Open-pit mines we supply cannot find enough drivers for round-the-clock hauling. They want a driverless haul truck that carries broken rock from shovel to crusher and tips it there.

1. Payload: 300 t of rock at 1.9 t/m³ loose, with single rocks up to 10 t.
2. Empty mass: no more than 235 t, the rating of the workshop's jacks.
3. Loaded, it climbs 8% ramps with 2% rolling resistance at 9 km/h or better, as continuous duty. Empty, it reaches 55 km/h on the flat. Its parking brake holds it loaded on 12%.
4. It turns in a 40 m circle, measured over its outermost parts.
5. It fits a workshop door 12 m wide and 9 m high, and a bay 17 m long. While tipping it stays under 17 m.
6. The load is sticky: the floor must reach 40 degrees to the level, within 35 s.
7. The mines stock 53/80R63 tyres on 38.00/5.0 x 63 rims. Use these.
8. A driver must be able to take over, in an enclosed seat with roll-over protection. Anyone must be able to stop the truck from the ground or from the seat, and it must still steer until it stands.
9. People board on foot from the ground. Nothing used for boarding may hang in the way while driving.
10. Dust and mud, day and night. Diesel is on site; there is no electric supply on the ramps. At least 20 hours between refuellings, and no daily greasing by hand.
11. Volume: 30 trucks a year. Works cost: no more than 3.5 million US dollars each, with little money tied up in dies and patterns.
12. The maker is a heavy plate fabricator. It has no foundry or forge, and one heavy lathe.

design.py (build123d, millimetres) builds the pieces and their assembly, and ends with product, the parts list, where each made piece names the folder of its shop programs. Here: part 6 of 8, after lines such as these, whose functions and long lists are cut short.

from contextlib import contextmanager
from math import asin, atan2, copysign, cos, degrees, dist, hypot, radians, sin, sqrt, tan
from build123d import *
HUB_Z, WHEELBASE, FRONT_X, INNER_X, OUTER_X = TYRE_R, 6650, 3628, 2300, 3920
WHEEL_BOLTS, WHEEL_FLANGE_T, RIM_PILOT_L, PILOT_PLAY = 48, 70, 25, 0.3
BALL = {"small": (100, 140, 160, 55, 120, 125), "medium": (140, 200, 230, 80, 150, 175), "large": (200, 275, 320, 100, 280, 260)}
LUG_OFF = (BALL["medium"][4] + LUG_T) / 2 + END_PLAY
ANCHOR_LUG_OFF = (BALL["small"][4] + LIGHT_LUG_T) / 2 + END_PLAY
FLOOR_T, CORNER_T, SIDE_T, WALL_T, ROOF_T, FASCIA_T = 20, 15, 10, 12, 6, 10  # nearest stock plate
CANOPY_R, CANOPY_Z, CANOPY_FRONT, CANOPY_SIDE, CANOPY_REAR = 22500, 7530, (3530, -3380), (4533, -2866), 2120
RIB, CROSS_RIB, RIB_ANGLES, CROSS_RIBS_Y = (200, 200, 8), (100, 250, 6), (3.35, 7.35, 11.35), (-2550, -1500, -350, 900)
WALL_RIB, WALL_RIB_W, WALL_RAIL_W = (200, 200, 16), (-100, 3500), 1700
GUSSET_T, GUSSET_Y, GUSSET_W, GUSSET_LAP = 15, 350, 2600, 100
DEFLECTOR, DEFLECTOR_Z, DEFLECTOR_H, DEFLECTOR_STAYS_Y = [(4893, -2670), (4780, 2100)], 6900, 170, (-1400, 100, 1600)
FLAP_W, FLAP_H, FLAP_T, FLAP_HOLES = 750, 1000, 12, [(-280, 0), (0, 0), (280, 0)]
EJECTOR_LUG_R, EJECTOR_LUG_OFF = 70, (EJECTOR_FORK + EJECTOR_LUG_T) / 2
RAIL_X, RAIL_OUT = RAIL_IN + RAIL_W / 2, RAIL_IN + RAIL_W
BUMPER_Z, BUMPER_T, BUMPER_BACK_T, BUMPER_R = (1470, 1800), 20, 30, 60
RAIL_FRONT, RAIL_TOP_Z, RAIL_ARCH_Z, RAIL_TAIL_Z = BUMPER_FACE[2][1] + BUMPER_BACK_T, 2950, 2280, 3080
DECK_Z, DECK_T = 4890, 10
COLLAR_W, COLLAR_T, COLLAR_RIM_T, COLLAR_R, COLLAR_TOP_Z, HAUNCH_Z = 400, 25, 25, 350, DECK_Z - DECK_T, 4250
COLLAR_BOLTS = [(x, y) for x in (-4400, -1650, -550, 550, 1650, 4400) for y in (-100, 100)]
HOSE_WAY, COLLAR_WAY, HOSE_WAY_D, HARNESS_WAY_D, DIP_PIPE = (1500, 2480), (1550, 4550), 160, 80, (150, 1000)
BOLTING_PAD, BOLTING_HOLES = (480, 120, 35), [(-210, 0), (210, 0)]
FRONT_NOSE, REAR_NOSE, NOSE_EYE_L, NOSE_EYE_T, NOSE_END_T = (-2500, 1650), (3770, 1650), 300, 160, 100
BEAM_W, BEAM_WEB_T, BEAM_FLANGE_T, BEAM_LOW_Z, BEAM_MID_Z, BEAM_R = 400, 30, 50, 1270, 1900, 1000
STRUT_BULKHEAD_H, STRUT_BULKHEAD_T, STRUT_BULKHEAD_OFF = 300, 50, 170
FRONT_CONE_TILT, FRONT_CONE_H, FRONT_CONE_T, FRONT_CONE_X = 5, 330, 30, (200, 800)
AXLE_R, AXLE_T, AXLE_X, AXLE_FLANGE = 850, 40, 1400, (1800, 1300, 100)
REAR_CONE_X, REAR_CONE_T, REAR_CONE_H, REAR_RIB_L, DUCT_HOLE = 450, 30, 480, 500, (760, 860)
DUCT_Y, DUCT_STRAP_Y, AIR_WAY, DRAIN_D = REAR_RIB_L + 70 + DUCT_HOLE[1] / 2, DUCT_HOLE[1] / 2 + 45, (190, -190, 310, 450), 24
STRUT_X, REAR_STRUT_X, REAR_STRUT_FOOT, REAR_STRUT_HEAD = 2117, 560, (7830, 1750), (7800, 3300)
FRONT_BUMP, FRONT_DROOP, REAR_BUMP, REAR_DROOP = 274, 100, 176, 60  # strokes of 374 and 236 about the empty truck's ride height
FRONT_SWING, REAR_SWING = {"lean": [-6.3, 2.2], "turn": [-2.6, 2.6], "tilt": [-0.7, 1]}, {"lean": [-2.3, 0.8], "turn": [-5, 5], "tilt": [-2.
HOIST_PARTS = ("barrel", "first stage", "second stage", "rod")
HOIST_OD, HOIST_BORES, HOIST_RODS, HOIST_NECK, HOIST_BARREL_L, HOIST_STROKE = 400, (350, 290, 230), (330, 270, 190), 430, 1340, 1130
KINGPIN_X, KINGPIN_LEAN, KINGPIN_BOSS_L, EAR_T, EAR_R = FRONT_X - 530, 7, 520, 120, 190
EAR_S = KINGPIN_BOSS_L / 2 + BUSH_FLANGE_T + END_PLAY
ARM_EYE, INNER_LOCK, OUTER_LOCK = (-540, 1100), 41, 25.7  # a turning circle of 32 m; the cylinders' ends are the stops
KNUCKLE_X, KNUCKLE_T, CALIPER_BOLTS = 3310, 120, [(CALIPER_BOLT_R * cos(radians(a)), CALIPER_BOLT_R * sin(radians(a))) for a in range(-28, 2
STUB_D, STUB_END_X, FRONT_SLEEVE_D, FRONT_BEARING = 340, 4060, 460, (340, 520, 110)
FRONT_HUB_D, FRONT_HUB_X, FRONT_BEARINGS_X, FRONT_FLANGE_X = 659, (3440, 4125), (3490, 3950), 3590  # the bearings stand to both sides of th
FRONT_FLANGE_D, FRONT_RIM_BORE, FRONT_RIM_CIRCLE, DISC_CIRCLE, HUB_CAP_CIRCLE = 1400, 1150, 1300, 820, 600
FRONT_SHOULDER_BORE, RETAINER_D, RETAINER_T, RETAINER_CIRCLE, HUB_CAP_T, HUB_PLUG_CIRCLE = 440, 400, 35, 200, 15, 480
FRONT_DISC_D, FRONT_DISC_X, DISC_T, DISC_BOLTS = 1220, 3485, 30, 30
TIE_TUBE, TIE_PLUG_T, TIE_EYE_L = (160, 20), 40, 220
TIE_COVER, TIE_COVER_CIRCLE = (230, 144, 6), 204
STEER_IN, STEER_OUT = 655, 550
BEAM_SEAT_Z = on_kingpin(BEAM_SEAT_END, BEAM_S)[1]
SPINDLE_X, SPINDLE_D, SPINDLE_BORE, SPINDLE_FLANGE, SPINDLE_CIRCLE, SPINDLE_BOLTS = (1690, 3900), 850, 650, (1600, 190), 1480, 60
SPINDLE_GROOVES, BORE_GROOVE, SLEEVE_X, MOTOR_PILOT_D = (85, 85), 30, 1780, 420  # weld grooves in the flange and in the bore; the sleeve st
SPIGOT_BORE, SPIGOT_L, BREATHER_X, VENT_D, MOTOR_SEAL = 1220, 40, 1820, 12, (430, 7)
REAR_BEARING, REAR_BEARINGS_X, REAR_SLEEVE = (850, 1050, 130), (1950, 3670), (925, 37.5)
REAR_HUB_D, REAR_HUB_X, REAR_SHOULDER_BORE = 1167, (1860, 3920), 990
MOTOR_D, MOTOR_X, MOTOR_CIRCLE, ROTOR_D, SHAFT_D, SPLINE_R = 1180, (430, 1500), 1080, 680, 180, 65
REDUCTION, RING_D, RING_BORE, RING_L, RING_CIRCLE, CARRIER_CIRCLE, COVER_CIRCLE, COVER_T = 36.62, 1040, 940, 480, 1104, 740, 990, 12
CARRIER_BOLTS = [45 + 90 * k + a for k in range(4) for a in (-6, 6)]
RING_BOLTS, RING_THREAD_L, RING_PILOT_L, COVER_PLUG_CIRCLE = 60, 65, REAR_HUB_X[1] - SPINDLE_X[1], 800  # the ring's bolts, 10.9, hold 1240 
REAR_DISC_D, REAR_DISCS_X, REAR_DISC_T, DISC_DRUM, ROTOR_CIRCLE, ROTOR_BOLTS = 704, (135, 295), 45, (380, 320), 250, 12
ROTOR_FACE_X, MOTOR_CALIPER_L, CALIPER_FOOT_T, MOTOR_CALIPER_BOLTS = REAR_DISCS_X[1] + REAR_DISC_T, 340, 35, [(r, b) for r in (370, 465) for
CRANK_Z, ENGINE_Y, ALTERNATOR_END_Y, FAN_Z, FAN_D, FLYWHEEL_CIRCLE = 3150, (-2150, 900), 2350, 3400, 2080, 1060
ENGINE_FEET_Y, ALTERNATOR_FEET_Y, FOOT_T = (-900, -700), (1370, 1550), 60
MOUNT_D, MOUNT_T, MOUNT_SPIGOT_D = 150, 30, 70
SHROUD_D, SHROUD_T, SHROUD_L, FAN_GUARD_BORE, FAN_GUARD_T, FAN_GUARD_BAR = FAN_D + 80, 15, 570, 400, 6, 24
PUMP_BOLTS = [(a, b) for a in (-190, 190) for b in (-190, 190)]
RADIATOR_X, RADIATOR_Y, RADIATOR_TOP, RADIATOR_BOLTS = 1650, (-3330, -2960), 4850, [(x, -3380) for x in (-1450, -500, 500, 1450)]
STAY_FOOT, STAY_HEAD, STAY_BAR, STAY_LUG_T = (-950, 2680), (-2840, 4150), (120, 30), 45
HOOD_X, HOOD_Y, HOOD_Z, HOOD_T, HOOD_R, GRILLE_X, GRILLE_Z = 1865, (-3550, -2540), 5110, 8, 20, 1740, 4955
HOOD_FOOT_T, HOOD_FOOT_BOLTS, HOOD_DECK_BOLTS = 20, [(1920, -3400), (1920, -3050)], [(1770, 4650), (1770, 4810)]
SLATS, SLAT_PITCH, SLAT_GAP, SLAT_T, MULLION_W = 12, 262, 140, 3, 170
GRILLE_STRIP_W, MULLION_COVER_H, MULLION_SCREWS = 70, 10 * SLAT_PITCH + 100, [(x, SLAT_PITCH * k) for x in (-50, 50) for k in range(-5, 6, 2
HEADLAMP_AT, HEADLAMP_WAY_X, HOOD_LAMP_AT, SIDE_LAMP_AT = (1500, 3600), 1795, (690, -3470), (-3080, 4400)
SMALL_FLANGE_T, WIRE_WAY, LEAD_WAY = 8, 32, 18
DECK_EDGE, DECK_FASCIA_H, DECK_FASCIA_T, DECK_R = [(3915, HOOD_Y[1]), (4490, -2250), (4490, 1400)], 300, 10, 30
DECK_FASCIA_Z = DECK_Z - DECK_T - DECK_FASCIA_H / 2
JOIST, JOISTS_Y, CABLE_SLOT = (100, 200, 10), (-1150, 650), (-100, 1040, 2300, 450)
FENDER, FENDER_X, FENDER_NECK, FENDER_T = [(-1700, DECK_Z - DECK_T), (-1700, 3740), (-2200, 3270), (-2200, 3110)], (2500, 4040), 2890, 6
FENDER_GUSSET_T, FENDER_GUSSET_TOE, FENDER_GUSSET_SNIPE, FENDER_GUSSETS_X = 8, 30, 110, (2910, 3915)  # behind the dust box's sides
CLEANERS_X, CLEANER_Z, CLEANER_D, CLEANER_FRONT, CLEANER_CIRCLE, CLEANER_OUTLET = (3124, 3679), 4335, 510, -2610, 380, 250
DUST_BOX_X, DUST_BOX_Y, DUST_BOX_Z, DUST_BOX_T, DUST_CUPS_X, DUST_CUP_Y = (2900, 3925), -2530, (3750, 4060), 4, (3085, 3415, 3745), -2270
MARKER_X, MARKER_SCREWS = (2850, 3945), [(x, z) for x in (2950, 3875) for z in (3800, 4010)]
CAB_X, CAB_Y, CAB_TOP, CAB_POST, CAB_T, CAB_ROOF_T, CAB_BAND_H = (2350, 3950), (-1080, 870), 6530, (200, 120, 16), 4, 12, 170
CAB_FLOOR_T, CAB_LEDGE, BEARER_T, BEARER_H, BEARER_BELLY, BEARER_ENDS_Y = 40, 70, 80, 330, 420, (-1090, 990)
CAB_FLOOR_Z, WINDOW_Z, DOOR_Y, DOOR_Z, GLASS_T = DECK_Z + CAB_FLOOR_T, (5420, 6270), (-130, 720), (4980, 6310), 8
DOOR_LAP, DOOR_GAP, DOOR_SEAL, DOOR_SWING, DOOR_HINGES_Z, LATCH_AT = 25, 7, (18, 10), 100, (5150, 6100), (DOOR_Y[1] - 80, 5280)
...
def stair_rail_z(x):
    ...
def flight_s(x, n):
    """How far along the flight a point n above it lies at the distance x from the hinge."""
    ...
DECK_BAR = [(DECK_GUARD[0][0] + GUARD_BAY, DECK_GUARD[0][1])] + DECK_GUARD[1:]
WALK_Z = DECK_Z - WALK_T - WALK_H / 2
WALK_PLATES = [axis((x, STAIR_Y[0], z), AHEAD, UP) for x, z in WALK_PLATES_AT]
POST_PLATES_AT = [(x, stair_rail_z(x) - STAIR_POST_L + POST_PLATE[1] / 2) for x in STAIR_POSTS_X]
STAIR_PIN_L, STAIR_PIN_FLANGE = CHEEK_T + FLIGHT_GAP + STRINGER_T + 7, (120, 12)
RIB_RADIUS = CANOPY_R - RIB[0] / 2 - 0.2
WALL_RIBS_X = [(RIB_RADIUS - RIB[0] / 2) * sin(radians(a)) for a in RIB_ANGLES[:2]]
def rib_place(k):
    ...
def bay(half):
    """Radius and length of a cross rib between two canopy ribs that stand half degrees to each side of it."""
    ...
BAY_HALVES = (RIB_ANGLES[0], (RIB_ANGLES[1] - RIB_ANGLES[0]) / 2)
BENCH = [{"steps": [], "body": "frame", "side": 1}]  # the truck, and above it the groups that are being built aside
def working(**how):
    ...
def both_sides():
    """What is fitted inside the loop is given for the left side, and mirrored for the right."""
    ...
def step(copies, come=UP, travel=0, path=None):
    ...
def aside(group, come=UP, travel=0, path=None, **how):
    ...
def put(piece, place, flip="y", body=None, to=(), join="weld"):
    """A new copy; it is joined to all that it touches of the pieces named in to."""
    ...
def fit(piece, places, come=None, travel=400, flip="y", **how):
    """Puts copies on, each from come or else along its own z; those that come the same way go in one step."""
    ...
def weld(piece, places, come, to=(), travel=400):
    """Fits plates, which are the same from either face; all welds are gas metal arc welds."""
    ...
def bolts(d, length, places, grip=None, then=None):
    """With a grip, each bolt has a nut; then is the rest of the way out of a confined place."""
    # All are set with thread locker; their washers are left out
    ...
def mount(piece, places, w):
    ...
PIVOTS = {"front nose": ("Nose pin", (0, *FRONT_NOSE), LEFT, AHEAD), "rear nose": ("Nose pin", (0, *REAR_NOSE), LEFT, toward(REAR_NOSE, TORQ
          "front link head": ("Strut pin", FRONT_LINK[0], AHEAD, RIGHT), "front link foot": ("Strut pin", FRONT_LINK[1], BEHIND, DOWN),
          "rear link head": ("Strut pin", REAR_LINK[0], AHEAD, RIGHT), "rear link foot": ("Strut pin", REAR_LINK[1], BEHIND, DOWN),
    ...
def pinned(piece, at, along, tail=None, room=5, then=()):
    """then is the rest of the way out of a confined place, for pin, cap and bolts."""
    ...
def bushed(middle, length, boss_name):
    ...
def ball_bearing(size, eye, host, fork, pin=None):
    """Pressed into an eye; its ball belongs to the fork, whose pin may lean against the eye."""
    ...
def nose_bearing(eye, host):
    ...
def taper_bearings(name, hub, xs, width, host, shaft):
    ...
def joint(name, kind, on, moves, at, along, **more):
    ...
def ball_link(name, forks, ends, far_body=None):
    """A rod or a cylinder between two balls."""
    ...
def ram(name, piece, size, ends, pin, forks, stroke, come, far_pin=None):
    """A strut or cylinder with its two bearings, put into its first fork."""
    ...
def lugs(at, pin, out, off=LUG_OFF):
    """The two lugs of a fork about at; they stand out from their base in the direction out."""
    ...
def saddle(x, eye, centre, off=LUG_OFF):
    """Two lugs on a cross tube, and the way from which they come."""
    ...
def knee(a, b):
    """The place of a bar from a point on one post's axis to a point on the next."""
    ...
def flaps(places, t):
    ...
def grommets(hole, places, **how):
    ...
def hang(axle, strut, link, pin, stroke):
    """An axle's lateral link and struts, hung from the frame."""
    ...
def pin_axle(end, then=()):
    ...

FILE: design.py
def fit_knuckle(hand):
    knuckle, wheel = hand + " knuckle", hand + " front wheel"
    with working(body=knuckle):
        with aside(knuckle, way(KINGPIN, 1, 0, 0), 500):
            fit("Stub axle", FRONT_HUB * Pos(0, 0, KNUCKLE_X))
            weld("Knuckle ear", KINGPIN * Pos(0, 0, EAR_S + EAR_T / 2), RIGHT, "Stub axle")
            weld("Steering arm", KINGPIN * Pos(0, 0, -EAR_S - EAR_T / 2), RIGHT, "Stub axle")
            for s in BOTH:
                weld("Clevis block", ARM_PIN * Pos(-ARM_EYE[0], -ARM_EYE[1], s * ARM_STEP), way(KINGPIN, z=s), "Steering arm")
                weld("Clevis cheek", ARM_PIN * Pos(0, 0, s * (ARM_STEP + ANCHOR_LUG_OFF)), way(KINGPIN, z=s), "Clevis block")
            fit("Front sleeve", FRONT_HUB * Pos(0, 0, KNUCKLE_X + KNUCKLE_T), travel=STUB_L, to="Stub axle", join="press")
        pinned(*PIVOTS["kingpin"])
        with aside(hand + " front hub", LEFT, 500, body=wheel):
            fit("Front hub", FRONT_HUB * Pos(0, 0, FRONT_HUB_X[0]))
            fit("Front disc", FRONT_HUB * Pos(0, 0, FRONT_DISC_X), RIGHT)
            bolts(24, 110, seats(FRONT_HUB, circle(DISC_CIRCLE, DISC_BOLTS), FRONT_FLANGE_X + WHEEL_FLANGE_T))
            taper_bearings("Front bearing", FRONT_HUB, FRONT_BEARINGS_X, FRONT_BEARING[2], "Front hub", knuckle)
            fit("Front seal", FRONT_HUB * Pos(0, 0, FRONT_HUB_X[0] + 5), RIGHT, 50, to="Front hub", join="press")
        fit("Front shim", FRONT_HUB * Pos(0, 0, STUB_END_X), travel=100)
        fit("Retainer", FRONT_HUB * Pos(0, 0, STUB_END_X), travel=100)
        bolts(24, 70, seats(FRONT_HUB, circle(RETAINER_CIRCLE, 6), STUB_END_X + RETAINER_T))
        for place in (FRONT_HUB * Rot(0, 0, a) for a in (0, 180)):
            fit("Front caliper", place * Pos(0, 0, KNUCKLE_X + KNUCKLE_T), way(place, 1, 0, 0), 250)
            bolts(30, 160, seats(place * axis((0, 0, KNUCKLE_X), DOWN), CALIPER_BOLTS))
    with working(body=wheel):
        fit("Hub cap", FRONT_HUB * Pos(0, 0, FRONT_HUB_X[1]), travel=50)
        bolts(16, 35, seats(FRONT_HUB, circle(HUB_CAP_CIRCLE, 8), FRONT_HUB_X[1] + HUB_CAP_T))
        fit("Oil plug", seats(FRONT_HUB, circle(HUB_PLUG_CIRCLE, 2), FRONT_HUB_X[1] + HUB_CAP_T), travel=50)
    joint(hand + " steer", "hinge", "front axle", knuckle, KINGPIN.position, way(KINGPIN), range=[-OUTER_LOCK, INNER_LOCK] if hand == "left" else [-INNER_LOCK, OUTER_LOCK + 0.5])
    joint(wheel, "hinge", knuckle, wheel, (FRONT_X, 0, HUB_Z), (BENCH[-1]["side"], 0, 0))


def fit_front_axle():
    hang("front axle", FRONT_STRUT, FRONT_LINK, BEHIND, [-FRONT_BUMP, FRONT_DROOP])
    joint("front axle", "ball", "frame", "front axle", (0, *FRONT_NOSE), BEHIND, range=FRONT_SWING)
    with aside("front axle", DOWN, 600, body="front axle"):
        weld("Beam web", crosswise((BEAM_W - BEAM_WEB_T) / 2), BEHIND, "Kingpin boss")
        weld("Beam bottom", crosswise(0), AHEAD, "Beam web")
        weld("Beam web", crosswise((BEAM_WEB_T - BEAM_W) / 2), AHEAD, "Kingpin boss")
        weld("Beam bulkhead", [lengthwise(k * BEAM_BAY) for k in (-1, 0, 1)], UP, ("Beam web", "Beam bottom"), 700)
        for _ in both_sides():
            weld("Beam shelf", Pos(0, 0, BEAM_SHELF_Z), UP, ("Beam web", "Beam bulkhead"))
            weld("Strut bulkhead", [lengthwise(STRUT_X + s * STRUT_BULKHEAD_OFF) * Pos(0, BEAM_SEAT_Z - BEAM_FLANGE_T) for s in BOTH], UP, "Beam web")
        weld("Beam top", crosswise(0), UP, "Beam web")
        with aside("front cone", AHEAD, 400):
            weld("Front cone bottom", FRONT_CONE * Pos(0, 0, (FRONT_CONE_T - FRONT_CONE_H) / 2), DOWN, "Beam web")
            for _ in both_sides():
                weld("Front cone side", FRONT_CONE * on_edge(*FRONT_CONE_SIDE, 0, 0), UP, ("Front cone bottom", "Front cone top", "Beam web"))
            weld("Front cone top", FRONT_CONE * Pos(0, 0, (FRONT_CONE_H - FRONT_CONE_T) / 2), UP, "Beam web")
            weld("Front nose plate", FRONT_CONE * crosswise(NOSE_EYE_L + NOSE_END_T / 2), AHEAD, ("Front cone bottom", "Front cone top"))
            weld("Front nose eye", FRONT_CONE * NOSE_EYE, AHEAD, "Front nose plate")
        weld("Strut lug", lugs(FRONT_LINK[1], BEHIND, UP), UP, "Beam top")
        for _ in both_sides():
            fit("Kingpin boss", KINGPIN * Pos(0, 0, -KINGPIN_BOSS_L / 2), travel=KINGPIN_BOSS_L, to=("Beam top", "Beam bottom"))
            weld("Strut lug", lugs(FRONT_STRUT[1], BEHIND, UP), UP, "Beam top")
            weld("Anchor lug", lugs(STEER[0], UP, BEHIND, ANCHOR_LUG_OFF), BEHIND, "Beam web")
        nose_bearing(FRONT_CONE * NOSE_EYE, "Front nose eye")
        for hand in both_sides():
            bushed(KINGPIN, KINGPIN_BOSS_L, "Kingpin boss")
            fit_knuckle(hand)
        with aside("tie rod", BEHIND, 400, body="tie rod"):
            fit("Tie tube", axis((TIE_EYE_L + TIE_PLUG_T - TIE_END[0], *TIE_END[1:]), LEFT))
            for _ in both_sides():
                fit("Tie plug", axis(TIE_END, LEFT) * Pos(0, 0, -TIE_EYE_L - TIE_PLUG_T), to="Tie tube")
                weld("Tie eye", Pos(TIE_END), LEFT, "Tie plug")
            for hand in both_sides():
                ball_bearing("small", Pos(TIE_END), "Tie eye", hand + " knuckle", ARM_PIN * Pos(0, 0, -ARM_STEP))
                for face in both_faces(Pos(TIE_END), BALL["small"][3]):
                    fit("Tie cover", face, travel=100)
                    bolts(8, 16, seats(face, TIE_COVER_SCREWS, TIE_COVER[2]))
        ball_link("tie rod", ("left knuckle", "right knuckle"), (TIE_END, mirrored([TIE_END])[0]))
        for hand in both_sides():
            ram(hand + " steering cylinder", "Steering", "small", STEER, UP, ("front axle", hand + " knuckle"), [-STEER_IN, STEER_OUT], BEHIND, ARM_PIN * Pos(0, 0, ARM_STEP))
            pinned(*PIVOTS["anchor"])
            with working(body=hand + " knuckle"):
                pinned(*PIVOTS["arm"])
    pin_axle("front", [(0, 150, 0), (0, 0, -600)])

def fit_wheel_drive(hand):
    wheel, rotor, face = hand + " rear wheel", hand + " rotor", REAR_HUB * Pos(0, 0, SPINDLE_X[1])
    with aside(hand + " wheel drive", LEFT, 1300):
        fit("Spindle flange", REAR_HUB * Pos(0, 0, MOTOR_X[1]))
        fit("Spindle", SPINDLE, flip="x", to="Spindle flange")
        fit("Spindle bulkhead", SPINDLE, RIGHT, to="Spindle")
        fit("Spindle nose", SPINDLE * Pos(0, 0, SPINDLE_L), to="Spindle")
        fit("Rear sleeve", REAR_HUB * Pos(0, 0, SLEEVE_X), travel=SPINDLE_X[1] - SLEEVE_X, flip="x", to="Spindle")
        fit("Spindle spigot", REAR_HUB * Pos(0, 0, MOTOR_X[1]), RIGHT, to="Spindle flange")
        with aside(hand + " motor", RIGHT, 200):
            step([put("Motor stator", MOTOR, "x"), put("Motor rotor", MOTOR, "x", rotor)])
            fit("Motor seal", MOTOR * Pos(0, 0, MOTOR_L - 0.35 * MOTOR_SEAL[1]), travel=200)
        bolts(30, 240, seats(REAR_HUB, circle(MOTOR_CIRCLE, 8), SPINDLE_X[0]))
        fit("Breather", BREATHER, travel=50)
        with working(body=rotor):
            fit("Rear disc", REAR_HUB * Pos(0, 0, ROTOR_FACE_X), RIGHT, 100)
            bolts(20, 60, seats(REAR_HUB * axis((0, 0, ROTOR_FACE_X - DISC_T), DOWN), circle(ROTOR_CIRCLE, ROTOR_BOLTS)))
        for name, place in ((name, MOTOR * turn) for name, turn in MOTOR_CALIPERS.items()):
            fit(name, place, way(place, 1, 0, 0), 200)
            bolts(24, 70, seats(place, MOTOR_CALIPER_BOLTS, CALIPER_FOOT_T))
    bolts(30, 280, seats(REAR_HUB, circle(SPINDLE_CIRCLE, SPINDLE_BOLTS), SPINDLE_X[0]))
    with aside(hand + " rear hub", LEFT, REAR_HUB_X[1] - REAR_HUB_X[0], body=wheel):
        fit("Rear hub", REAR_HUB * Pos(0, 0, REAR_HUB_X[0]))
        taper_bearings("Rear bearing", REAR_HUB, REAR_BEARINGS_X, REAR_BEARING[2], "Rear hub", "rear axle")
        fit("Rear seal", REAR_HUB * Pos(0, 0, REAR_HUB_X[0] + 5), RIGHT, 50, to="Rear hub", join="press")
    fit("Rear shim", face, travel=100)
    step([put("Reducer carrier", face), put("Reducer ring", face, body=wheel), put("Sun shaft", face, body=rotor)], LEFT, SPINDLE_X[1] - SPLINE_Z[0])
    bolts(30, 110, seats(face, circle(CARRIER_CIRCLE, CARRIER_BOLTS), CARRIER_T))
    with working(body=wheel):
        bolts(24, 110, seats(face, circle(RING_CIRCLE, RING_BOLTS), RING_PILOT_L + RING_FLANGE_T))
        fit("Drive cover", face * Pos(0, 0, RING_L), travel=50)
        bolts(16, 35, seats(face, circle(COVER_CIRCLE, 12), RING_L + COVER_T))
        fit("Oil plug", seats(face, COVER_PLUGS, RING_L + COVER_T), travel=50)
    for name in (wheel, rotor):
        joint(name, "hinge", "rear axle", name, (INNER_X, WHEELBASE, HUB_Z), (BENCH[-1]["side"], 0, 0))


def fit_rear_axle():
    hang("rear axle", REAR_STRUT, REAR_LINK, LEFT, [-REAR_BUMP, REAR_DROOP])
    joint("rear axle", "ball", "frame", "rear axle", (0, *REAR_NOSE), BEHIND, range=REAR_SWING)
    with aside("rear axle", DOWN, 600, body="rear axle"):
        fit("Axle shell", REAR_HUB)
        weld("Axle frame", [REAR_HUB * Pos(0, 0, side * REAR_STRUT_X + s * LUG_OFF) for side in BOTH for s in BOTH], AHEAD, "Axle shell", AXLE_R)
        fit("Axle shell", REAR_HUB * Rot(0, 180, 0), AHEAD, AXLE_R, to="Axle shell")
        for _ in both_sides():
            fit("Axle flange", REAR_HUB * Pos(0, 0, AXLE_X), to="Axle shell")
            weld("Rear cone side", REAR_CONE * lengthwise(REAR_CONE_X), AHEAD, "Axle shell")
            weld("Rear cone gusset", REAR_CONE, AHEAD, ("Rear cone side", "Axle shell"))
            weld("Axle lug", *saddle(REAR_STRUT_X, REAR_STRUT_FOOT, (WHEELBASE, HUB_Z)), "Axle shell")
            weld("Sling lug", *saddle(RAIL_X, SLING_EYE, (WHEELBASE, HUB_Z), EJECTOR_LUG_OFF), "Axle shell")
        weld("Rear cone top", REAR_CONE * REAR_CONE_SKIN, UP, ("Rear cone side", "Axle shell"))
        weld("Rear cone rib", REAR_CONE * lengthwise(0), DOWN, ("Rear cone top", "Rear cone bottom", "Rear nose plate"))
        weld("Rear cone bottom", REAR_CONE * Rot(0, 180, 0) * REAR_CONE_SKIN, DOWN, ("Rear cone side", "Axle shell"))
        weld("Rear nose plate", REAR_CONE * crosswise(NOSE_EYE_L + NOSE_END_T / 2), AHEAD, "Rear cone side")
        weld("Rear nose eye", REAR_CONE * NOSE_EYE, AHEAD, "Rear nose plate")
        weld("Strut lug", lugs(REAR_LINK[1], BEHIND, UP), UP, "Axle shell")
        nose_bearing(REAR_CONE * NOSE_EYE, "Rear nose eye")
        fit("Duct cover", DUCT, travel=100)
        fit("Flap strap", seats(DUCT, [(0, s * DUCT_STRAP_Y) for s in BOTH], FLAP_T), travel=100)
        bolts(12, 40, seats(DUCT, DUCT_BOLTS, FLAP_T + FENDER_T))
        for hand in both_sides():
            fit_wheel_drive(hand)
        fit("Axle hatch", REAR_HUB, BEHIND, 200)
        bolts(16, 30, HATCH_SEATS)
    pin_axle("rear")


def fit_power_plant():
    mounts, grip = [Pos(s * RAIL_X, y, RAIL_TOP_Z) for s in BOTH for y in ENGINE_FEET_Y + ALTERNATOR_FEET_Y], FOOT_T + 2 * MOUNT_T
    fit("Engine mount", mounts, travel=100)
    step([put("Engine", CRANK), put("Fan", FAN, body="fan")], path=[(0, 0, FOOT_T), (0, -3000, 0)])
    joint("fan", "hinge", "frame", "fan", FAN.position, AHEAD)
    fit("Alternator", CRANK, UP, 1000)
    fit("Engine mount", [place * axis((0, 0, grip), DOWN) for place in mounts], UP, 100)
    bolts(30, 160, [place * Pos(0, 0, grip) for place in mounts])
    for seat in seats(CRANK * axis((0, ENGINE_Y[1], 0), BEHIND), circle(FLYWHEEL_CIRCLE, 12, 15), 30):
        x = seat.position.X
        bolts(20, 60, [seat], then=[(copysign(700, x) - x, 0, 0), (0, 0, 1500)])
    fit("Pumps", PUMPS, travel=100)
    bolts(20, 60, seats(PUMPS, PUMP_BOLTS, 30), then=[(0, 800, 0)])
    fit("Radiator", BUMPER_TOP, AHEAD, 600)
    bolts(20, 50, seats(BUMPER_TOP, RADIATOR_BOLTS, 30))
    for place in FAN_GUARDS:
        fit("Fan guard", place, way(place, 1, 0, 0), SHROUD_D)
        bolts(8, 20, seats(place, FAN_GUARD_SCREWS, FAN_GUARD_T))
    for _ in both_sides():
        fit("Radiator stay", RADIATOR_STAY, travel=100)
        bolts(20, 60, seats(RADIATOR_STAY, BOLTING_HOLES, STAY_BAR[1]))
        bolts(24, 70, seats(RADIATOR_STAY, [(dist(STAY_FOOT, STAY_HEAD), 0)], STAY_BAR[1]))


def fit_box(name, tray, sides, size, place):
    with aside(name, UP, 400):
        fit(tray, place * crosswise(0))
        for side, s in zip(sides, BOTH):
            fit(side, place * crosswise(s * (size[1] - BOX_SIDE_T) / 2), UP, to=tray)


def shut_box(lid, size, place):
    fit(lid, place * lengthwise(0), UP, 100)
    bolts(8, 12, [place * seat for seat in lid_seats(size)])


def fit_hood():
    for k, place in enumerate(BUMPER_BOXES):
        fit_box(f"locker {k + 1}", "Locker tray", ["Locker side"] * 2, BUMPER_BOX, place)
        bolts(12, 20, seats(place, box_holes(BUMPER_BOX), BOX_T))
        shut_box("Locker lid", BUMPER_BOX, place)
    top, sides = Pos(0, 0, HOOD_Z + POST_FOOT[1]), ("Left hood side", "Right hood side")
    with aside("radiator housing", UP, GRILLE_Z - BUMPER_Z[1]):
        weld("Hood top", lengthwise(0), UP)
        for hand in both_sides():
            weld("Hood cap", lengthwise(HOOD_X - HOOD_T / 2), LEFT, ("Hood top", *sides))
            fit(hand.capitalize() + " hood side", BUMPER_TOP, DOWN, to="Hood top")
            weld("Hood foot", BUMPER_TOP * Pos(0, 0, HOOD_FOOT_T / 2), LEFT, sides)
        weld("Grille slat", [lengthwise(0) * Pos(HOOD_Y[0] + HOOD_T, BUMPER_Z[1] + 6 + SLAT_PITCH * k) for k in range(SLATS)], BEHIND, sides, 30)
        weld("Mullion", MULLION, AHEAD, ("Hood top", "Grille slat"))
        fit("Mullion cover", MULLION_COVER, travel=50)
        bolts(12, 16, seats(MULLION_COVER, MULLION_SCREWS, SLAT_T))
        for _ in both_sides():
            weld("Headlamp bracket", HEADLAMP * Pos(0, 0, -HOOD_T / 2), AHEAD, sides)
        with working(side=-1):
            fit("Weld nut", [seat * axis((0, 0, -HOOD_T - STRINGER_T), DOWN) for seat in WALK_SEATS], travel=30, to=sides)
        posts = [(x, HOOD_GUARD[1][1]) for x in (-HOOD_POST_X, 0, HOOD_POST_X)]
        line = [tuple(seat.position) for seat in seats(top, posts, GUARD_H / 2)]
        fit("Post foot", seats(top, posts + HOOD_GUARD[:1] + mirrored(HOOD_GUARD[:1]), -POST_FOOT[1]), to="Hood top")
        fit("Guard post", seats(top, posts), to="Post foot")
        fit("Hood bar", [knee(a, b) for a, b in zip(line, line[1:])], UP, GUARD_H / 2 + 50, to="Guard post")
        for hand in both_sides():
            weld("Hood corner bar", top * Pos(0, 0, GUARD_H / 2), UP, "Guard post", GUARD_H / 2 + 50)
            fit(hand.capitalize() + " hood guard", top, travel=GUARD_H / 2 + 50, to=("Post foot", "Guard post", "Hood corner bar"))
    for _ in both_sides():
        bolts(20, 40, seats(BUMPER_TOP, HOOD_FOOT_BOLTS, HOOD_FOOT_T))
        mount("Headlamp", [HEADLAMP], HEADLAMP_W)
        grommets(LEAD_WAY, HEADLAMP * Pos(HEADLAMP_WAY_X - HEADLAMP_AT[0], 0), to=sides)
        mount("Lamp", [SIDE_LAMP], LAMP_W)
    mount("Hood lamp", HOOD_LAMPS, HOOD_LAMP_W)
    mount("Radar", RADARS, RADAR_W)
    mount("Stop button", [GROUND_STOP], STOP_W)
    mount("Stair control", [STAIR_CONTROL], STAIR_CONTROL_W)
    mount("Grease drum", [DRUM], DRUM_W)


def guard(name, hoop, bar_name, start, heading, bays, bay_l, height, onto, foot="Post foot"):
    """A railing panel, welded in a jig and then to its floor."""
    place = axis((*start, DECK_Z + POST_FOOT[1]), Vector(heading).cross(Vector(UP)), heading)
    fit(foot, seats(DECK, row(start, heading, bays, bay_l) if foot == "Post foot" else [start]), to=onto)
    with aside(name, UP, 300):
        fit(hoop, place, flip="z", to=foot)
        fit("Guard post", [axis(point(place, k * bay_l), UP, heading) for k in range(1, bays)], DOWN, 100, to=(hoop, foot))
        fit(bar_name, [knee(*(tuple(point(place, (k + j) * bay_l, height / 2)) for j in (0, 1))) for k in range(bays)], DOWN, height / 2 + 50, to=(hoop, "Guard post"))


def fit_deck():
    with aside("deck", UP, 2000):
        weld("Deck plate", DECK_PLATE, UP)
        for hand in both_sides():
            fender_name = hand.capitalize() + " fender"
            weld("Deck fascia", Pos(0, 0, DECK_FASCIA_Z), DOWN, ("Deck plate", "Deck fascia"))
            fit("Deck joist", [axis((0, y, COLLAR_TOP_Z - JOIST[1] / 2), LEFT) for y in JOISTS_Y], DOWN, to=("Deck plate", "Deck fascia", "Deck joist"))
            weld(fender_name, lengthwise(mid(FENDER_X)), DOWN, "Deck plate")
            weld("Fender gusset", [lengthwise(x) for x in FENDER_GUSSETS_X], DOWN, (fender_name, "Deck plate", "Deck joist"))
            weld("Dust box lid", Pos(0, 0, DUST_BOX_Z[1] - DUST_BOX_T / 2), AHEAD, fender_name)
            weld("Dust box floor", Pos(0, 0, DUST_BOX_Z[0] + DUST_BOX_T), AHEAD, fender_name)
            weld("Dust box", Pos(0, 0, mid(DUST_BOX_Z)), AHEAD, (fender_name, "Dust box lid", "Dust box floor"), 900)
            top = DECK * Pos(0, 0, POST_FOOT[1])
            fit("Post foot", seats(DECK, [DECK_GUARD[0], DECK_BAR[0], DECK_GUARD[-1]]), to="Deck plate")
            fit("Guard post", top * Pos(*DECK_BAR[0]), to="Post foot")
            fit("Guard bar", knee(*(tuple(point(top, *at, GUARD_H / 2)) for at in (DECK_GUARD[0], DECK_BAR[0]))), UP, GUARD_H / 2 + 50, to="Guard post")
            weld("Deck corner bar", top * Pos(0, 0, GUARD_H / 2), UP, "Guard post", GUARD_H / 2 + 50)
            fit(hand.capitalize() + " deck guard", top, travel=GUARD_H / 2 + 50, to=("Post foot", "Guard post", "Guard bar", "Deck corner bar"))
            for name, start, heading in (("side", SIDE_GUARD_AT, BEHIND), ("rear", REAR_GUARD_AT, RIGHT)):
                guard(f"{hand} {name} guard", "Long hoop", "Guard bar", start, heading, 3, GUARD_BAY, GUARD_H, "Deck plate")
        guard("slot guard", "Long hoop", "Guard bar", SLOT_GUARD_AT, RIGHT, 3, GUARD_BAY, GUARD_H, "Deck plate", "Slot kerb")
        guard("slot end guard", "Short hoop", "Short bar", SLOT_END_GUARD_AT, BEHIND, 1, SHORT_BAY, GUARD_H, "Deck plate")
        for name, (size, place) in DECK_UNITS.items():
            fit(name, place, travel=1000)
            bolts(20, 50, seats(place, skid_holes(size), 20), 20 + DECK_T)
        fit("Silencer", SILENCER, travel=150)
        bolts(12, 25, seats(SILENCER * axis((0, 0, -DECK_T), DOWN), SILENCER_HOLES))
        grommets(HARNESS_WAY_D, axis((*STEERING_WAY, COLLAR_TOP_Z), DOWN), to="Deck plate")
        mount("Steering controller", [STEERING_CONTROLLER], CONTROLLER_W)
        fit_cab()
    bolts(24, 35, seats(DECK, COLLAR_BOLTS[2:-2]))
    bolts(30, 100, seats(CAB_FLOOR, CAB_BOLTS))
    for hand in both_sides():
        bolts(24, 35, seats(DECK, COLLAR_BOLTS[-2:]), then=[(600, 0, 0)])
        bolts(16, 40, [seat * axis((0, 0, -HOOD_T - DECK_FASCIA_T), DOWN) for seat in HOOD_DECK_SEATS], HOOD_T + DECK_FASCIA_T)
        fit("Air cleaner", CLEANERS, travel=100, flip="x")
        bolts(12, 20, [seat for place in CLEANERS for seat in seats(place * axis((0, 0, -FENDER_T), DOWN), circle(CLEANER_CIRCLE, 4, 45))])
        mount("Dust cup", DUST_CUPS, CUP_W)
        fit("Marker board", crosswise(DUST_BOX_Y - DUST_BOX_T / 2), travel=100, flip="z")
        bolts(8, 12, seats(crosswise(DUST_BOX_Y), MARKER_SCREWS, DUST_BOX_T))
        flaps(FRONT_FLAPS, FENDER_T)
        flaps([DECK_FLAP], DECK_FASCIA_T)
        mount("Lamp", CORNER_LAMPS + [MARKER_LAMP], LAMP_W)
        mount("Lidar", [LIDAR], LIDAR_W)
        with aside(hand + " mast", LEFT, 300):
            fit("Mast foot", MAST_FOOT)
            fit("Mast", Pos(DECK_EDGE[2][0] + MAST_FOOT_T + MAST[0] / 2, MAST_Y, MAST_Z[0]), LEFT, to="Mast foot")
            if hand == "left":
                weld("Mirror hoop", crosswise(MAST_Y), LEFT, "Mast")
                fit("Mirror strip", MIRROR, to="Mirror hoop")
            else:
                with working(side=1):
                    weld("Camera plate", crosswise(MAST_Y), RIGHT, "Mast")
                    weld("Camera shelf", [Pos(-mid(CAMERA_PLATE[:2]), MAST_Y - (STRINGER_T + SHELF_D) / 2, z) for z in SHELVES_Z], AHEAD, "Camera plate")
        bolts(16, 40, seats(MAST_FOOT, MAST_BOLTS, MAST_FOOT_T), MAST_FOOT_T + DECK_FASCIA_T)
        mount("Mirror", [MIRROR], MIRROR_W)
    mount("Camera", CAMERAS, CAMERA_W)
    grommets(HARNESS_WAY_D, [axis((-SHELF_WAY_X, MAST_Y - (STRINGER_T + SHELF_D) / 2, z - STRINGER_T / 2), DOWN) for z in SHELVES_Z[:-1]], to="Camera shelf")
    fit_box("battery box", "Battery tray", ["Battery box back", "Battery box front"], BATTERY_BOX, BATTERIES)
    fit("Batteries", BATTERIES * Pos(0, 0, BOX_T))
    bolts(12, 35, seats(BATTERIES, box_holes(BATTERY_BOX), 2 * BOX_T), 2 * BOX_T + DECK_T)
    grommets(WIRE_WAY, [BATTERIES * axis((x, BATTERY_BOX[1] / 2, z), BEHIND) for x, z in BATTERY_POLES], to="Battery box back")
    shut_box("Battery lid", BATTERY_BOX, BATTERIES)
    mount("Extinguisher", EXTINGUISHERS, BOTTLE_W)
    with aside("outrigger", LEFT, 300):
        fit("Outrigger foot", OUTRIGGER)
        weld("Outrigger", crosswise(OUTRIGGER_Y), LEFT, "Outrigger foot")
        fit("Antenna bar", ANTENNA_BAR, UP, to="Outrigger")
    bolts(16, 50, seats(OUTRIGGER, OUTRIGGER_BOLTS, OUTRIGGER_FOOT[2]), OUTRIGGER_FOOT[2] + DECK_FASCIA_T)
    mount("Antenna", ANTENNAS, POLE_W)
    mount("Beacon", [BEACON], POLE_W)


def by_door(place, lift=200):
    return [(0, 0, lift), (0, mid(DOOR_Y) - place.position.Y, 0), (-2000, 0, 0)]


def from_inside(piece, place, body=None, beside_it=()):
    """Put on from within the cab, through the door's empty window."""
    to_window = (0, mid(SIDE_PANES_Y[0]) - place.position.Y, mid(WINDOW_Z) - place.position.Z)
    step([put(piece, place, body=body), *beside_it], path=[(120, 0, 0), to_window, (-1000, 0, 0)])

def fit_door():
    fit("Door seal", lengthwise(DOOR_WALL_X), RIGHT, 30, to="Cab door side", join="glue")
    fit("Cab door", lengthwise(DOOR_X - CAB_T / 2), RIGHT, 100, body="door")
    for hinge in DOOR_HINGES:
        step([put("Hinge wall leaf", hinge), put("Hinge door leaf", hinge, body="door")], RIGHT, 50)
    from_inside("Latch case", LATCH, "door", [put("Latch lever", LATCH, body="latch")])
    latch_seats = seats(LATCH * axis((0, 0, -CAB_T), DOWN), pad_holes(LATCH_W))
    for body, places in (("frame", on_hinges(WALL_LEAF_SEATS)), ("door", on_hinges(DOOR_LEAF_SEATS) + latch_seats)):
        with working(body=body):
            bolts(8, 20, places)
            for place in places:
                from_inside("Nut M8", place * axis((0, 0, -HINGE_LEAF_T - CAB_T), DOWN))
    joint("cab door", "hinge", "frame", "door", DOOR_HINGES[0].position, UP, range=[0, DOOR_SWING], after={"door latch": 90}, holds_by=["Hinge wall leaf-1", "Hinge door leaf-1"])
    joint("door latch", "hinge", "door", "latch", LATCH.position, LEFT, range=[0, 90], holds_by=["Latch case-1", "Latch lever-1"])


def fit_cab():
    walls, ends, window_z = ("Cab floor", "Cab post"), ("Cab front", "Cab back"), mid(WINDOW_Z)
    xs, ys, zs = ([end + s * size / 2 for end, s in zip(pair, BOTH)] for pair, size in ((CAB_X, CAB_POST[0]), (CAB_Y, CAB_POST[1]), ((0, CAB_H), CAB_POST[0])))
    with aside("cab", UP, 1000):
        weld("Cab floor", CAB_FLOOR * Pos(0, 0, -CAB_FLOOR_T / 2), UP)
        fit("Cab post", seats(CAB_FLOOR, span(xs, ys)), to="Cab floor")
        for y, out in zip(ys, (AHEAD, BEHIND)):
            fit("Cab cross beam", [CAB_FLOOR * axis((CAB_X[0] + CAB_POST[0], y, z), LEFT, UP) for z in zs], out, to=walls)
        fit("Cab roof beam", [CAB_FLOOR * axis((x, CAB_Y[0] + CAB_POST[1], zs[1]), BEHIND, UP) for x in xs], UP, to="Cab post")
        for name, y, s in zip(ends, CAB_Y, (-1, 1)):
            weld(name, crosswise(y + s * CAB_T / 2), (0, s, 0), walls)
        weld("Cab side", lengthwise(CAB_X[1] + CAB_T / 2), LEFT, walls)
        weld("Cab door side", lengthwise(CAB_X[0] - CAB_T / 2), RIGHT, walls)
        weld("Cab roof", Pos(mid(CAB_X), 0, CAB_TOP - CAB_ROOF_T / 2), UP, ("Cab post", "Cab cross beam", "Cab roof beam", *ends, "Cab side", "Cab door side"))
        for s in BOTH:
            weld("Cab band", Pos(mid(CAB_X), 0, CAB_TOP - CAB_ROOF_T - CAB_BAND_H / 2) * Rot(0, 90 - 90 * s, 0), DOWN, "Cab roof", 200)
        with aside("stop relays", path=by_door(RELAYS)):
            fit("Relay tray", RELAYS * crosswise(0))
            fit("Standoff", seats(RELAYS, BOARD_HOLES), DOWN, 10, to="Relay tray", join="press")
            grommets(LEAD_WAY, [RELAYS * seat for seat in RELAY_WAYS], to="Relay tray")
            fit("Stop board", RELAYS * Pos(0, 0, STANDOFF_L), travel=60)
            fit("Board screw", seats(RELAYS, BOARD_HOLES, STANDOFF_L + BOARD[2]), travel=20)
        bolts(8, 10, seats(RELAYS, RELAY_HOLES, RELAY_T), then=by_door(RELAYS))
        step([put("Relay cover", RELAYS * lengthwise(0))], path=by_door(RELAYS))
        bolts(8, 10, seats(RELAYS, RELAY_COVER_HOLES, RELAY_T), then=by_door(RELAYS))
        for piece, place, w in (("Computer", COMPUTER, COMPUTER_W), ("Console", CONSOLE, CONSOLE_W), ("Seat", SEAT, CHAIR_W)):
            step([put(piece, place)], path=by_door(place, 80))
            bolts(8, 16, screws([place], w), then=by_door(place, 900))
        grommets(HARNESS_WAY_D, axis((CAB_WAY[0], CAB_Y[0] - CAB_T, CAB_WAY[1]), AHEAD), to="Cab front")
        fit_door()
        fit("Windscreen", [axis((mid(CAB_X), y + s * CAB_T, window_z), (0, s, 0)) for y, s in zip(CAB_Y, (-1, 1))], travel=30, to=ends, join="glue")
        fit("Side window", [axis((CAB_X[1] + CAB_T, mid(pane), window_z), LEFT) for pane in SIDE_PANES_Y] + [axis((DOOR_WALL_X, mid(SIDE_PANES_Y[1]), window_z), RIGHT)],
            travel=30, to=("Cab side", "Cab door side"), join="glue")
        fit("Side window", axis((DOOR_X - CAB_T, mid(SIDE_PANES_Y[0]), window_z), RIGHT), travel=30, body="door", to="Cab door", join="glue")


def post_plates(places):
    fit("Post plate", places, travel=50)
    bolts(12, 16, [seat for place in places for seat in seats(place, POST_PLATE_BOLTS, POST_PLATE[2])])


def fit_stairs():
    rise, tube_r = (DECK_Z - PLATFORM_Z) / STAIR_RISES, RAIL_TUBE[0] / 2
    with aside("stair", AHEAD, 1500):
        weld("Platform", BUMPER_TOP * Pos(0, 0, PLATFORM_T / 2), UP)
        weld("Stair stringer", [crosswise(y + s * STRINGER_T / 2) for y, s in zip(STAIR_Y, BOTH)], UP, "Platform")
        treads = [(max(STAIR_TOP_X + k * rise / STAIR_SLOPE - 10 - STAIR_TREAD_D, -HOOD_X) + STAIR_TREAD_D / 2, DECK_Z - k * rise) for k in range(STAIR_RISES)]
        weld("Stair tread", seats(crosswise(mid(STAIR_Y)), treads), LEFT, "Stair stringer")
        weld("Walkway bearer", lengthwise(-HOOD_X - STRINGER_T / 2), RIGHT, "Stair stringer")
        weld("Walkway edge", Pos(0, 0, WALK_Z), RIGHT, "Stair stringer")
        weld("Walkway", DECK * Pos(0, 0, -WALK_T / 2), UP, ("Walkway bearer", "Walkway edge"))
        weld("Outer cheek", crosswise(STAIR_Y[0] + CHEEK_T / 2) * Pos(*FLIGHT_AT), DOWN, "Platform")
        weld("Inner cheek", crosswise(STAIR_Y[1] - CHEEK_T / 2) * Pos(*FLIGHT_AT), DOWN, "Platform")
        weld("Tail guard", [crosswise(y + s * (1.5 * STRINGER_T + TAIL_GUARD_GAP)) * Pos(PLATFORM_X[1], BUMPER_Z[1]) for y, s in zip(FLIGHT_Y, BOTH)], DOWN, "Platform")
        under = Pos(STAIR_TOP_X, 0, DECK_Z - STAIR_DEPTH) * Rot(0, STAIR_ANGLE, 0)
        weld("Stair flange", [under * Pos(0, y + s * (STRINGER_T - STAIR_FLANGE[1] / 2), -STRINGER_T / 2) for y, s in zip(STAIR_Y, BOTH)], way(under, z=-1), "Stair stringer", 50)
        post_plates(WALK_PLATES)
        for face, out in zip(STAIR_Y, (AHEAD, BEHIND)):
            post_plates([axis((x, face, z), out) for x, z in POST_PLATES_AT])
            y = face + out[1] * (POST_PLATE[2] + tube_r)
            line = [(x, y, stair_rail_z(x) - STAIR_RAIL_H / 2) for x in STAIR_POSTS_X]
            fit("Stair post", [Pos(x, y, stair_rail_z(x) - STAIR_POST_L) for x in STAIR_POSTS_X[1:]], out, 60, to="Post plate")
            fit("Stair bar", [knee(a, b) for a, b in zip(line, line[1:])], UP, STAIR_RAIL_H / 2 + 50, to="Stair post")
            weld("Stair rail", crosswise(y), UP, ("Stair post", "Stair bar", "Post plate"), STAIR_POST_L)
        y, (foot, top) = PLATFORM_RAIL_Y, (z for _, z in PLATFORM_RAIL[:2])
        fit("Post foot", [Pos(PLATFORM_LEG_X + x, y, PLATFORM_Z) for x in (0, SHORT_BAY)], to="Platform")
        with aside("platform rail", AHEAD, 100):
            weld("Platform rail", crosswise(y), UP, "Post foot")
            fit("Platform post", Pos(PLATFORM_LEG_X + SHORT_BAY, y, foot), DOWN, top - foot, to=("Platform rail", "Post foot"))
            fit("Short bar", knee(*((PLATFORM_LEG_X + x, y, mid((PLATFORM_Z, top))) for x in (0, SHORT_BAY))), DOWN, 800, to=("Platform rail", "Platform post"))
        guard("landing guard", "Landing hoop", "Landing bar", (LANDING_GUARD[0], STAIR_Y[0] + GUARD_INSET), LEFT, 1, LANDING_GUARD[1] - LANDING_GUARD[0], LANDING_GUARD[2], "Walkway")
        for k, y in enumerate(WALK_GUARDS_Y):
            guard(f"walkway guard {k + 1}", "Short hoop", "Short bar", (WALK_X + GUARD_INSET, y), BEHIND, 1, SHORT_BAY, GUARD_H, "Walkway")
        fit("Ladder stile", [Pos(STILE_X, y, BUMPER_Z[1] + FOOT_PLATE_T) for y in STILES_Y], DOWN, to=("Walkway", "Walkway edge"))
        weld("Ladder foot", BUMPER_TOP * Pos(0, 0, FOOT_PLATE_T / 2), DOWN, "Ladder stile")
        fit("Rung", [axis((STILE_X - 40, STILES_Y[0] + STILE[1] / 2, RUNG_Z + RUNG_PITCH * k), BEHIND) for k in range(RUNGS)], RIGHT, 100, to="Ladder stile")
        fit("Rail standoff", [axis((LADDER_RAIL[0][0], y, z), RIGHT) for y in STILES_Y for z in STANDOFFS_Z], to="Ladder stile")
        fit("Post foot", seats(DECK, [(LADDER_RAIL[-1][0], y) for y in STILES_Y]), to="Walkway")
        weld("Ladder rail", [crosswise(y) for y in STILES_Y], RIGHT, ("Ladder stile", "Rail standoff", "Post foot"))
    bolts(16, 35, seats(BUMPER_TOP, PLATFORM_BOLTS, PLATFORM_T))
    bolts(16, 30, seats(BUMPER_TOP, LADDER_FOOT_BOLTS, FOOT_PLATE_T))
    with working(side=-1):
        bolts(16, 40, WALK_SEATS, then=[(0, 0, -600)])
    with aside("step", DOWN, 300):
        weld("Step head", Pos(0, 0, BUMPER_Z[0] - STRAP_T / 2), UP)
        weld("Step strap", [crosswise(STEP_Y + s * (RUNG_L + STRAP_T) / 2) for s in BOTH], DOWN, "Step head")
        fit("Rung", [axis((WALK_X + STRAP_W / 2, STEP_Y - RUNG_L / 2, z), BEHIND) for z in STEP_Z], RIGHT, 100, to="Step strap")
    bolts(16, 30, [axis((x, y, BUMPER_Z[0] - STRAP_T), DOWN) for x, y in STEP_BOLTS])


def fit_left_ladder():
    foot = BUMPER_Z[1] + FOOT_PLATE_T
    shares = [k / (LEFT_TREADS + 1) for k in range(1, LEFT_TREADS + 1)]
    treads = [(LEFT_LADDER_FOOT + LEFT_LADDER_D / 2 + f * (HOOD_Y[1] - LEFT_LADDER_HEAD - LEFT_LADDER_FOOT), foot + f * (DECK_Z - foot)) for f in shares]
    with aside("left ladder", AHEAD, 1000):
        weld("Left ladder foot", BUMPER_TOP * Pos(0, 0, FOOT_PLATE_T / 2), UP)
        weld("Left ladder stringer", [lengthwise(x + s * STRINGER_T / 2) for x, s in zip(LEFT_LADDER_X, BOTH)], UP, "Left ladder foot")
        weld("Ladder tread", seats(lengthwise(mid(LEFT_LADDER_X)), treads), AHEAD, "Left ladder stringer")
        weld("Head tab", crosswise(HOOD_Y[1] - STRINGER_T / 2), BEHIND, "Left ladder stringer")
        for x, s in zip(LEFT_LADDER_X, (-1, 1)):
            weld("Left ladder rail", lengthwise(x + s * RAIL_TUBE[0] / 2), (s, 0, 0), "Left ladder stringer")
    bolts(16, 30, seats(BUMPER_TOP, LEFT_FOOT_BOLTS, FOOT_PLATE_T))
    bolts(16, 40, TAB_SEATS, STRINGER_T + DECK_FASCIA_T)


def fit_flight():
    a, sides = radians(FLIGHT_ANGLE), [y + s * STRINGER_T / 2 for y, s in zip(FLIGHT_Y, BOTH)]
    planes, stringers = [crosswise(y) * Pos(*FLIGHT_AT) * Rot(0, 0, -FLIGHT_ANGLE) for y in sides], ("Outer flight stringer", "Inner flight stringer")
    with aside("flight", LEFT, 400, body="flight"):
        weld(stringers[0], planes[0], AHEAD)
        along = [FLIGHT_FIRST + FLIGHT_PITCH * k for k in range(FLIGHT_TREADS)]
        weld("Flight tread", seats(crosswise(mid(FLIGHT_Y)) * Pos(*FLIGHT_AT), [(s * cos(a), 15 - s * sin(a)) for s in along]), BEHIND, stringers)
        weld(stringers[1], planes[1], BEHIND)
        for place in planes:
            feet = [place * axis((s, FLIGHT_TOP, 0), BEHIND) for s in (FLIGHT_RAIL[0][0], flight_s(FLIGHT_POST_X, FLIGHT_TOP))]
            fit("Flight foot", feet, to=stringers)
            fit("Flight post", Pos(feet[1].position), to="Flight foot")
            weld("Flight rail", place, UP, ("Flight post", "Flight foot"))
    pivot, drive = (axis((FLIGHT_AT[0], y, FLIGHT_AT[1]), (0, s, 0)) for y, s in zip(STAIR_Y, (-1, 1)))
    fit("Stair pin", pivot, travel=60)
    bolts(12, 30, seats(pivot, circle(STAIR_PIN_CIRCLE, 3), STAIR_PIN_FLANGE[1]))
    step([put("Stair actuator case", drive), put("Stair actuator output", drive, body="flight")], BEHIND, 60)
    bolts(12, 30, seats(drive, circle(ACTUATOR_CIRCLE, 4, 45), 12), then=[way(drive, z=400)])
    with working(body="flight"):
        bolts(12, 25, seats(drive * axis((0, 0, -CHEEK_T - FLIGHT_GAP - STRINGER_T), DOWN), circle(OUTPUT_CIRCLE, 8)))
    joint("boarding stair", "hinge", "frame", "flight", drive.position, AHEAD, range=[0, FLIGHT_FOLD])


def fit_hoist(hand):
    place, bodies = between(*HOIST, LEFT), [f"{hand} hoist {part}" for part in HOIST_PARTS]
    with aside(hand + " hoist", UP, 2000):
        step([put("Hoist " + part, place, body=body) for part, body in zip(HOIST_PARTS, bodies)])
        for k, at, fork in ((0, HOIST[0], "frame"), (-1, HOIST[1], "body")):
            with working(body=bodies[k]):
                ball_bearing("medium", axis(at, LEFT), "Hoist " + HOIST_PARTS[k], fork)
    pinned(*PIVOTS["hoist foot"])
    ball_link(bodies[0], ("frame", "body"), HOIST, bodies[-1])
    for outer, inner in zip(bodies, bodies[1:]):
        joint(inner, "slide", outer, inner, HOIST[1], way(place), range=[0, HOIST_STROKE])


def fit_canopy():
    names = ("inner", "outer", "edge")
    ribs = [f"{hand} {name} rib" for hand in ("Left", "Right") for name in names]

    def across(angle, half):
        radius, length = bay(half)
        return [CANOPY * Rot(0, angle, 0) * axis((-length / 2, y, radius), LEFT, UP) for y in CROSS_RIBS_Y]

    for hand in both_sides():
        for name, x, angle in zip(("Inner gusset", "Outer gusset"), WALL_RIBS_X, RIB_ANGLES):
            fit("Wall rib cap", BODY * Pos(x, -WALL_T - WALL_RIB[0] / 2, WALL_RIB_W[1]), travel=100, flip="x", to="Wall rib")
            fit("Wall pad", BODY * crosswise(-WALL_T - WALL_RIB[0]) * Pos(x, GUSSET_W - GUSSET_LAP), flip="x", to="Wall rib")
            weld(name, lengthwise(x), AHEAD, ("Wall pad", "Wall rib cap", "Front wall", "Rib pad"))
            fit("Rib pad", CANOPY * Rot(0, angle, 0) * axis((0, GUSSET_Y - GUSSET_LAP, RIB_RADIUS - RIB[0] / 2), DOWN, RIGHT), UP, 100, "x", to=ribs)
        for k, name in enumerate(names):
            fit(f"{hand.capitalize()} {name} rib", rib_place(k), AHEAD, to=("Canopy roof", "Front wall"))
        for angle in (mid(pair) for pair in zip(RIB_ANGLES, RIB_ANGLES[1:])):
            fit("Side cross rib", across(angle, BAY_HALVES[1]), way(Rot(0, angle, 0)), to=ribs)
    fit("Middle cross rib", across(0, BAY_HALVES[0]), UP, to=ribs)
    weld("Canopy roof", Pos(0, 0, CANOPY_Z), UP, "Front wall")
    fit("Canopy front", crosswise(CANOPY_FRONT[1]), to=("Canopy roof", *ribs))
    for _ in both_sides():
        corner, edge = on_edge(CANOPY_FRONT, CANOPY_SIDE, 0, 0), CANOPY_SIDE[0] + FASCIA_T
        weld("Canopy corner", corner * Pos(0, 0, FASCIA_T / 2), way(corner), "Canopy front")
        weld("Canopy side", lengthwise(edge - FASCIA_T / 2), LEFT, ("Canopy roof", "Canopy corner"))
        weld("Deflector", Pos(0, 0, DEFLECTOR_Z - STRINGER_T / 2), LEFT, "Canopy side")
        weld("Stay", [crosswise(y) * Pos(edge, DEFLECTOR_Z) for y in DEFLECTOR_STAYS_Y], UP, ("Canopy side", "Deflector"))
        weld("Deflector nose", on_edge((edge, CANOPY_SIDE[1] + 5), DEFLECTOR[0], 6, DEFLECTOR_Z) * Pos(0, 0, -FASCIA_T / 2), UP, "Deflector")
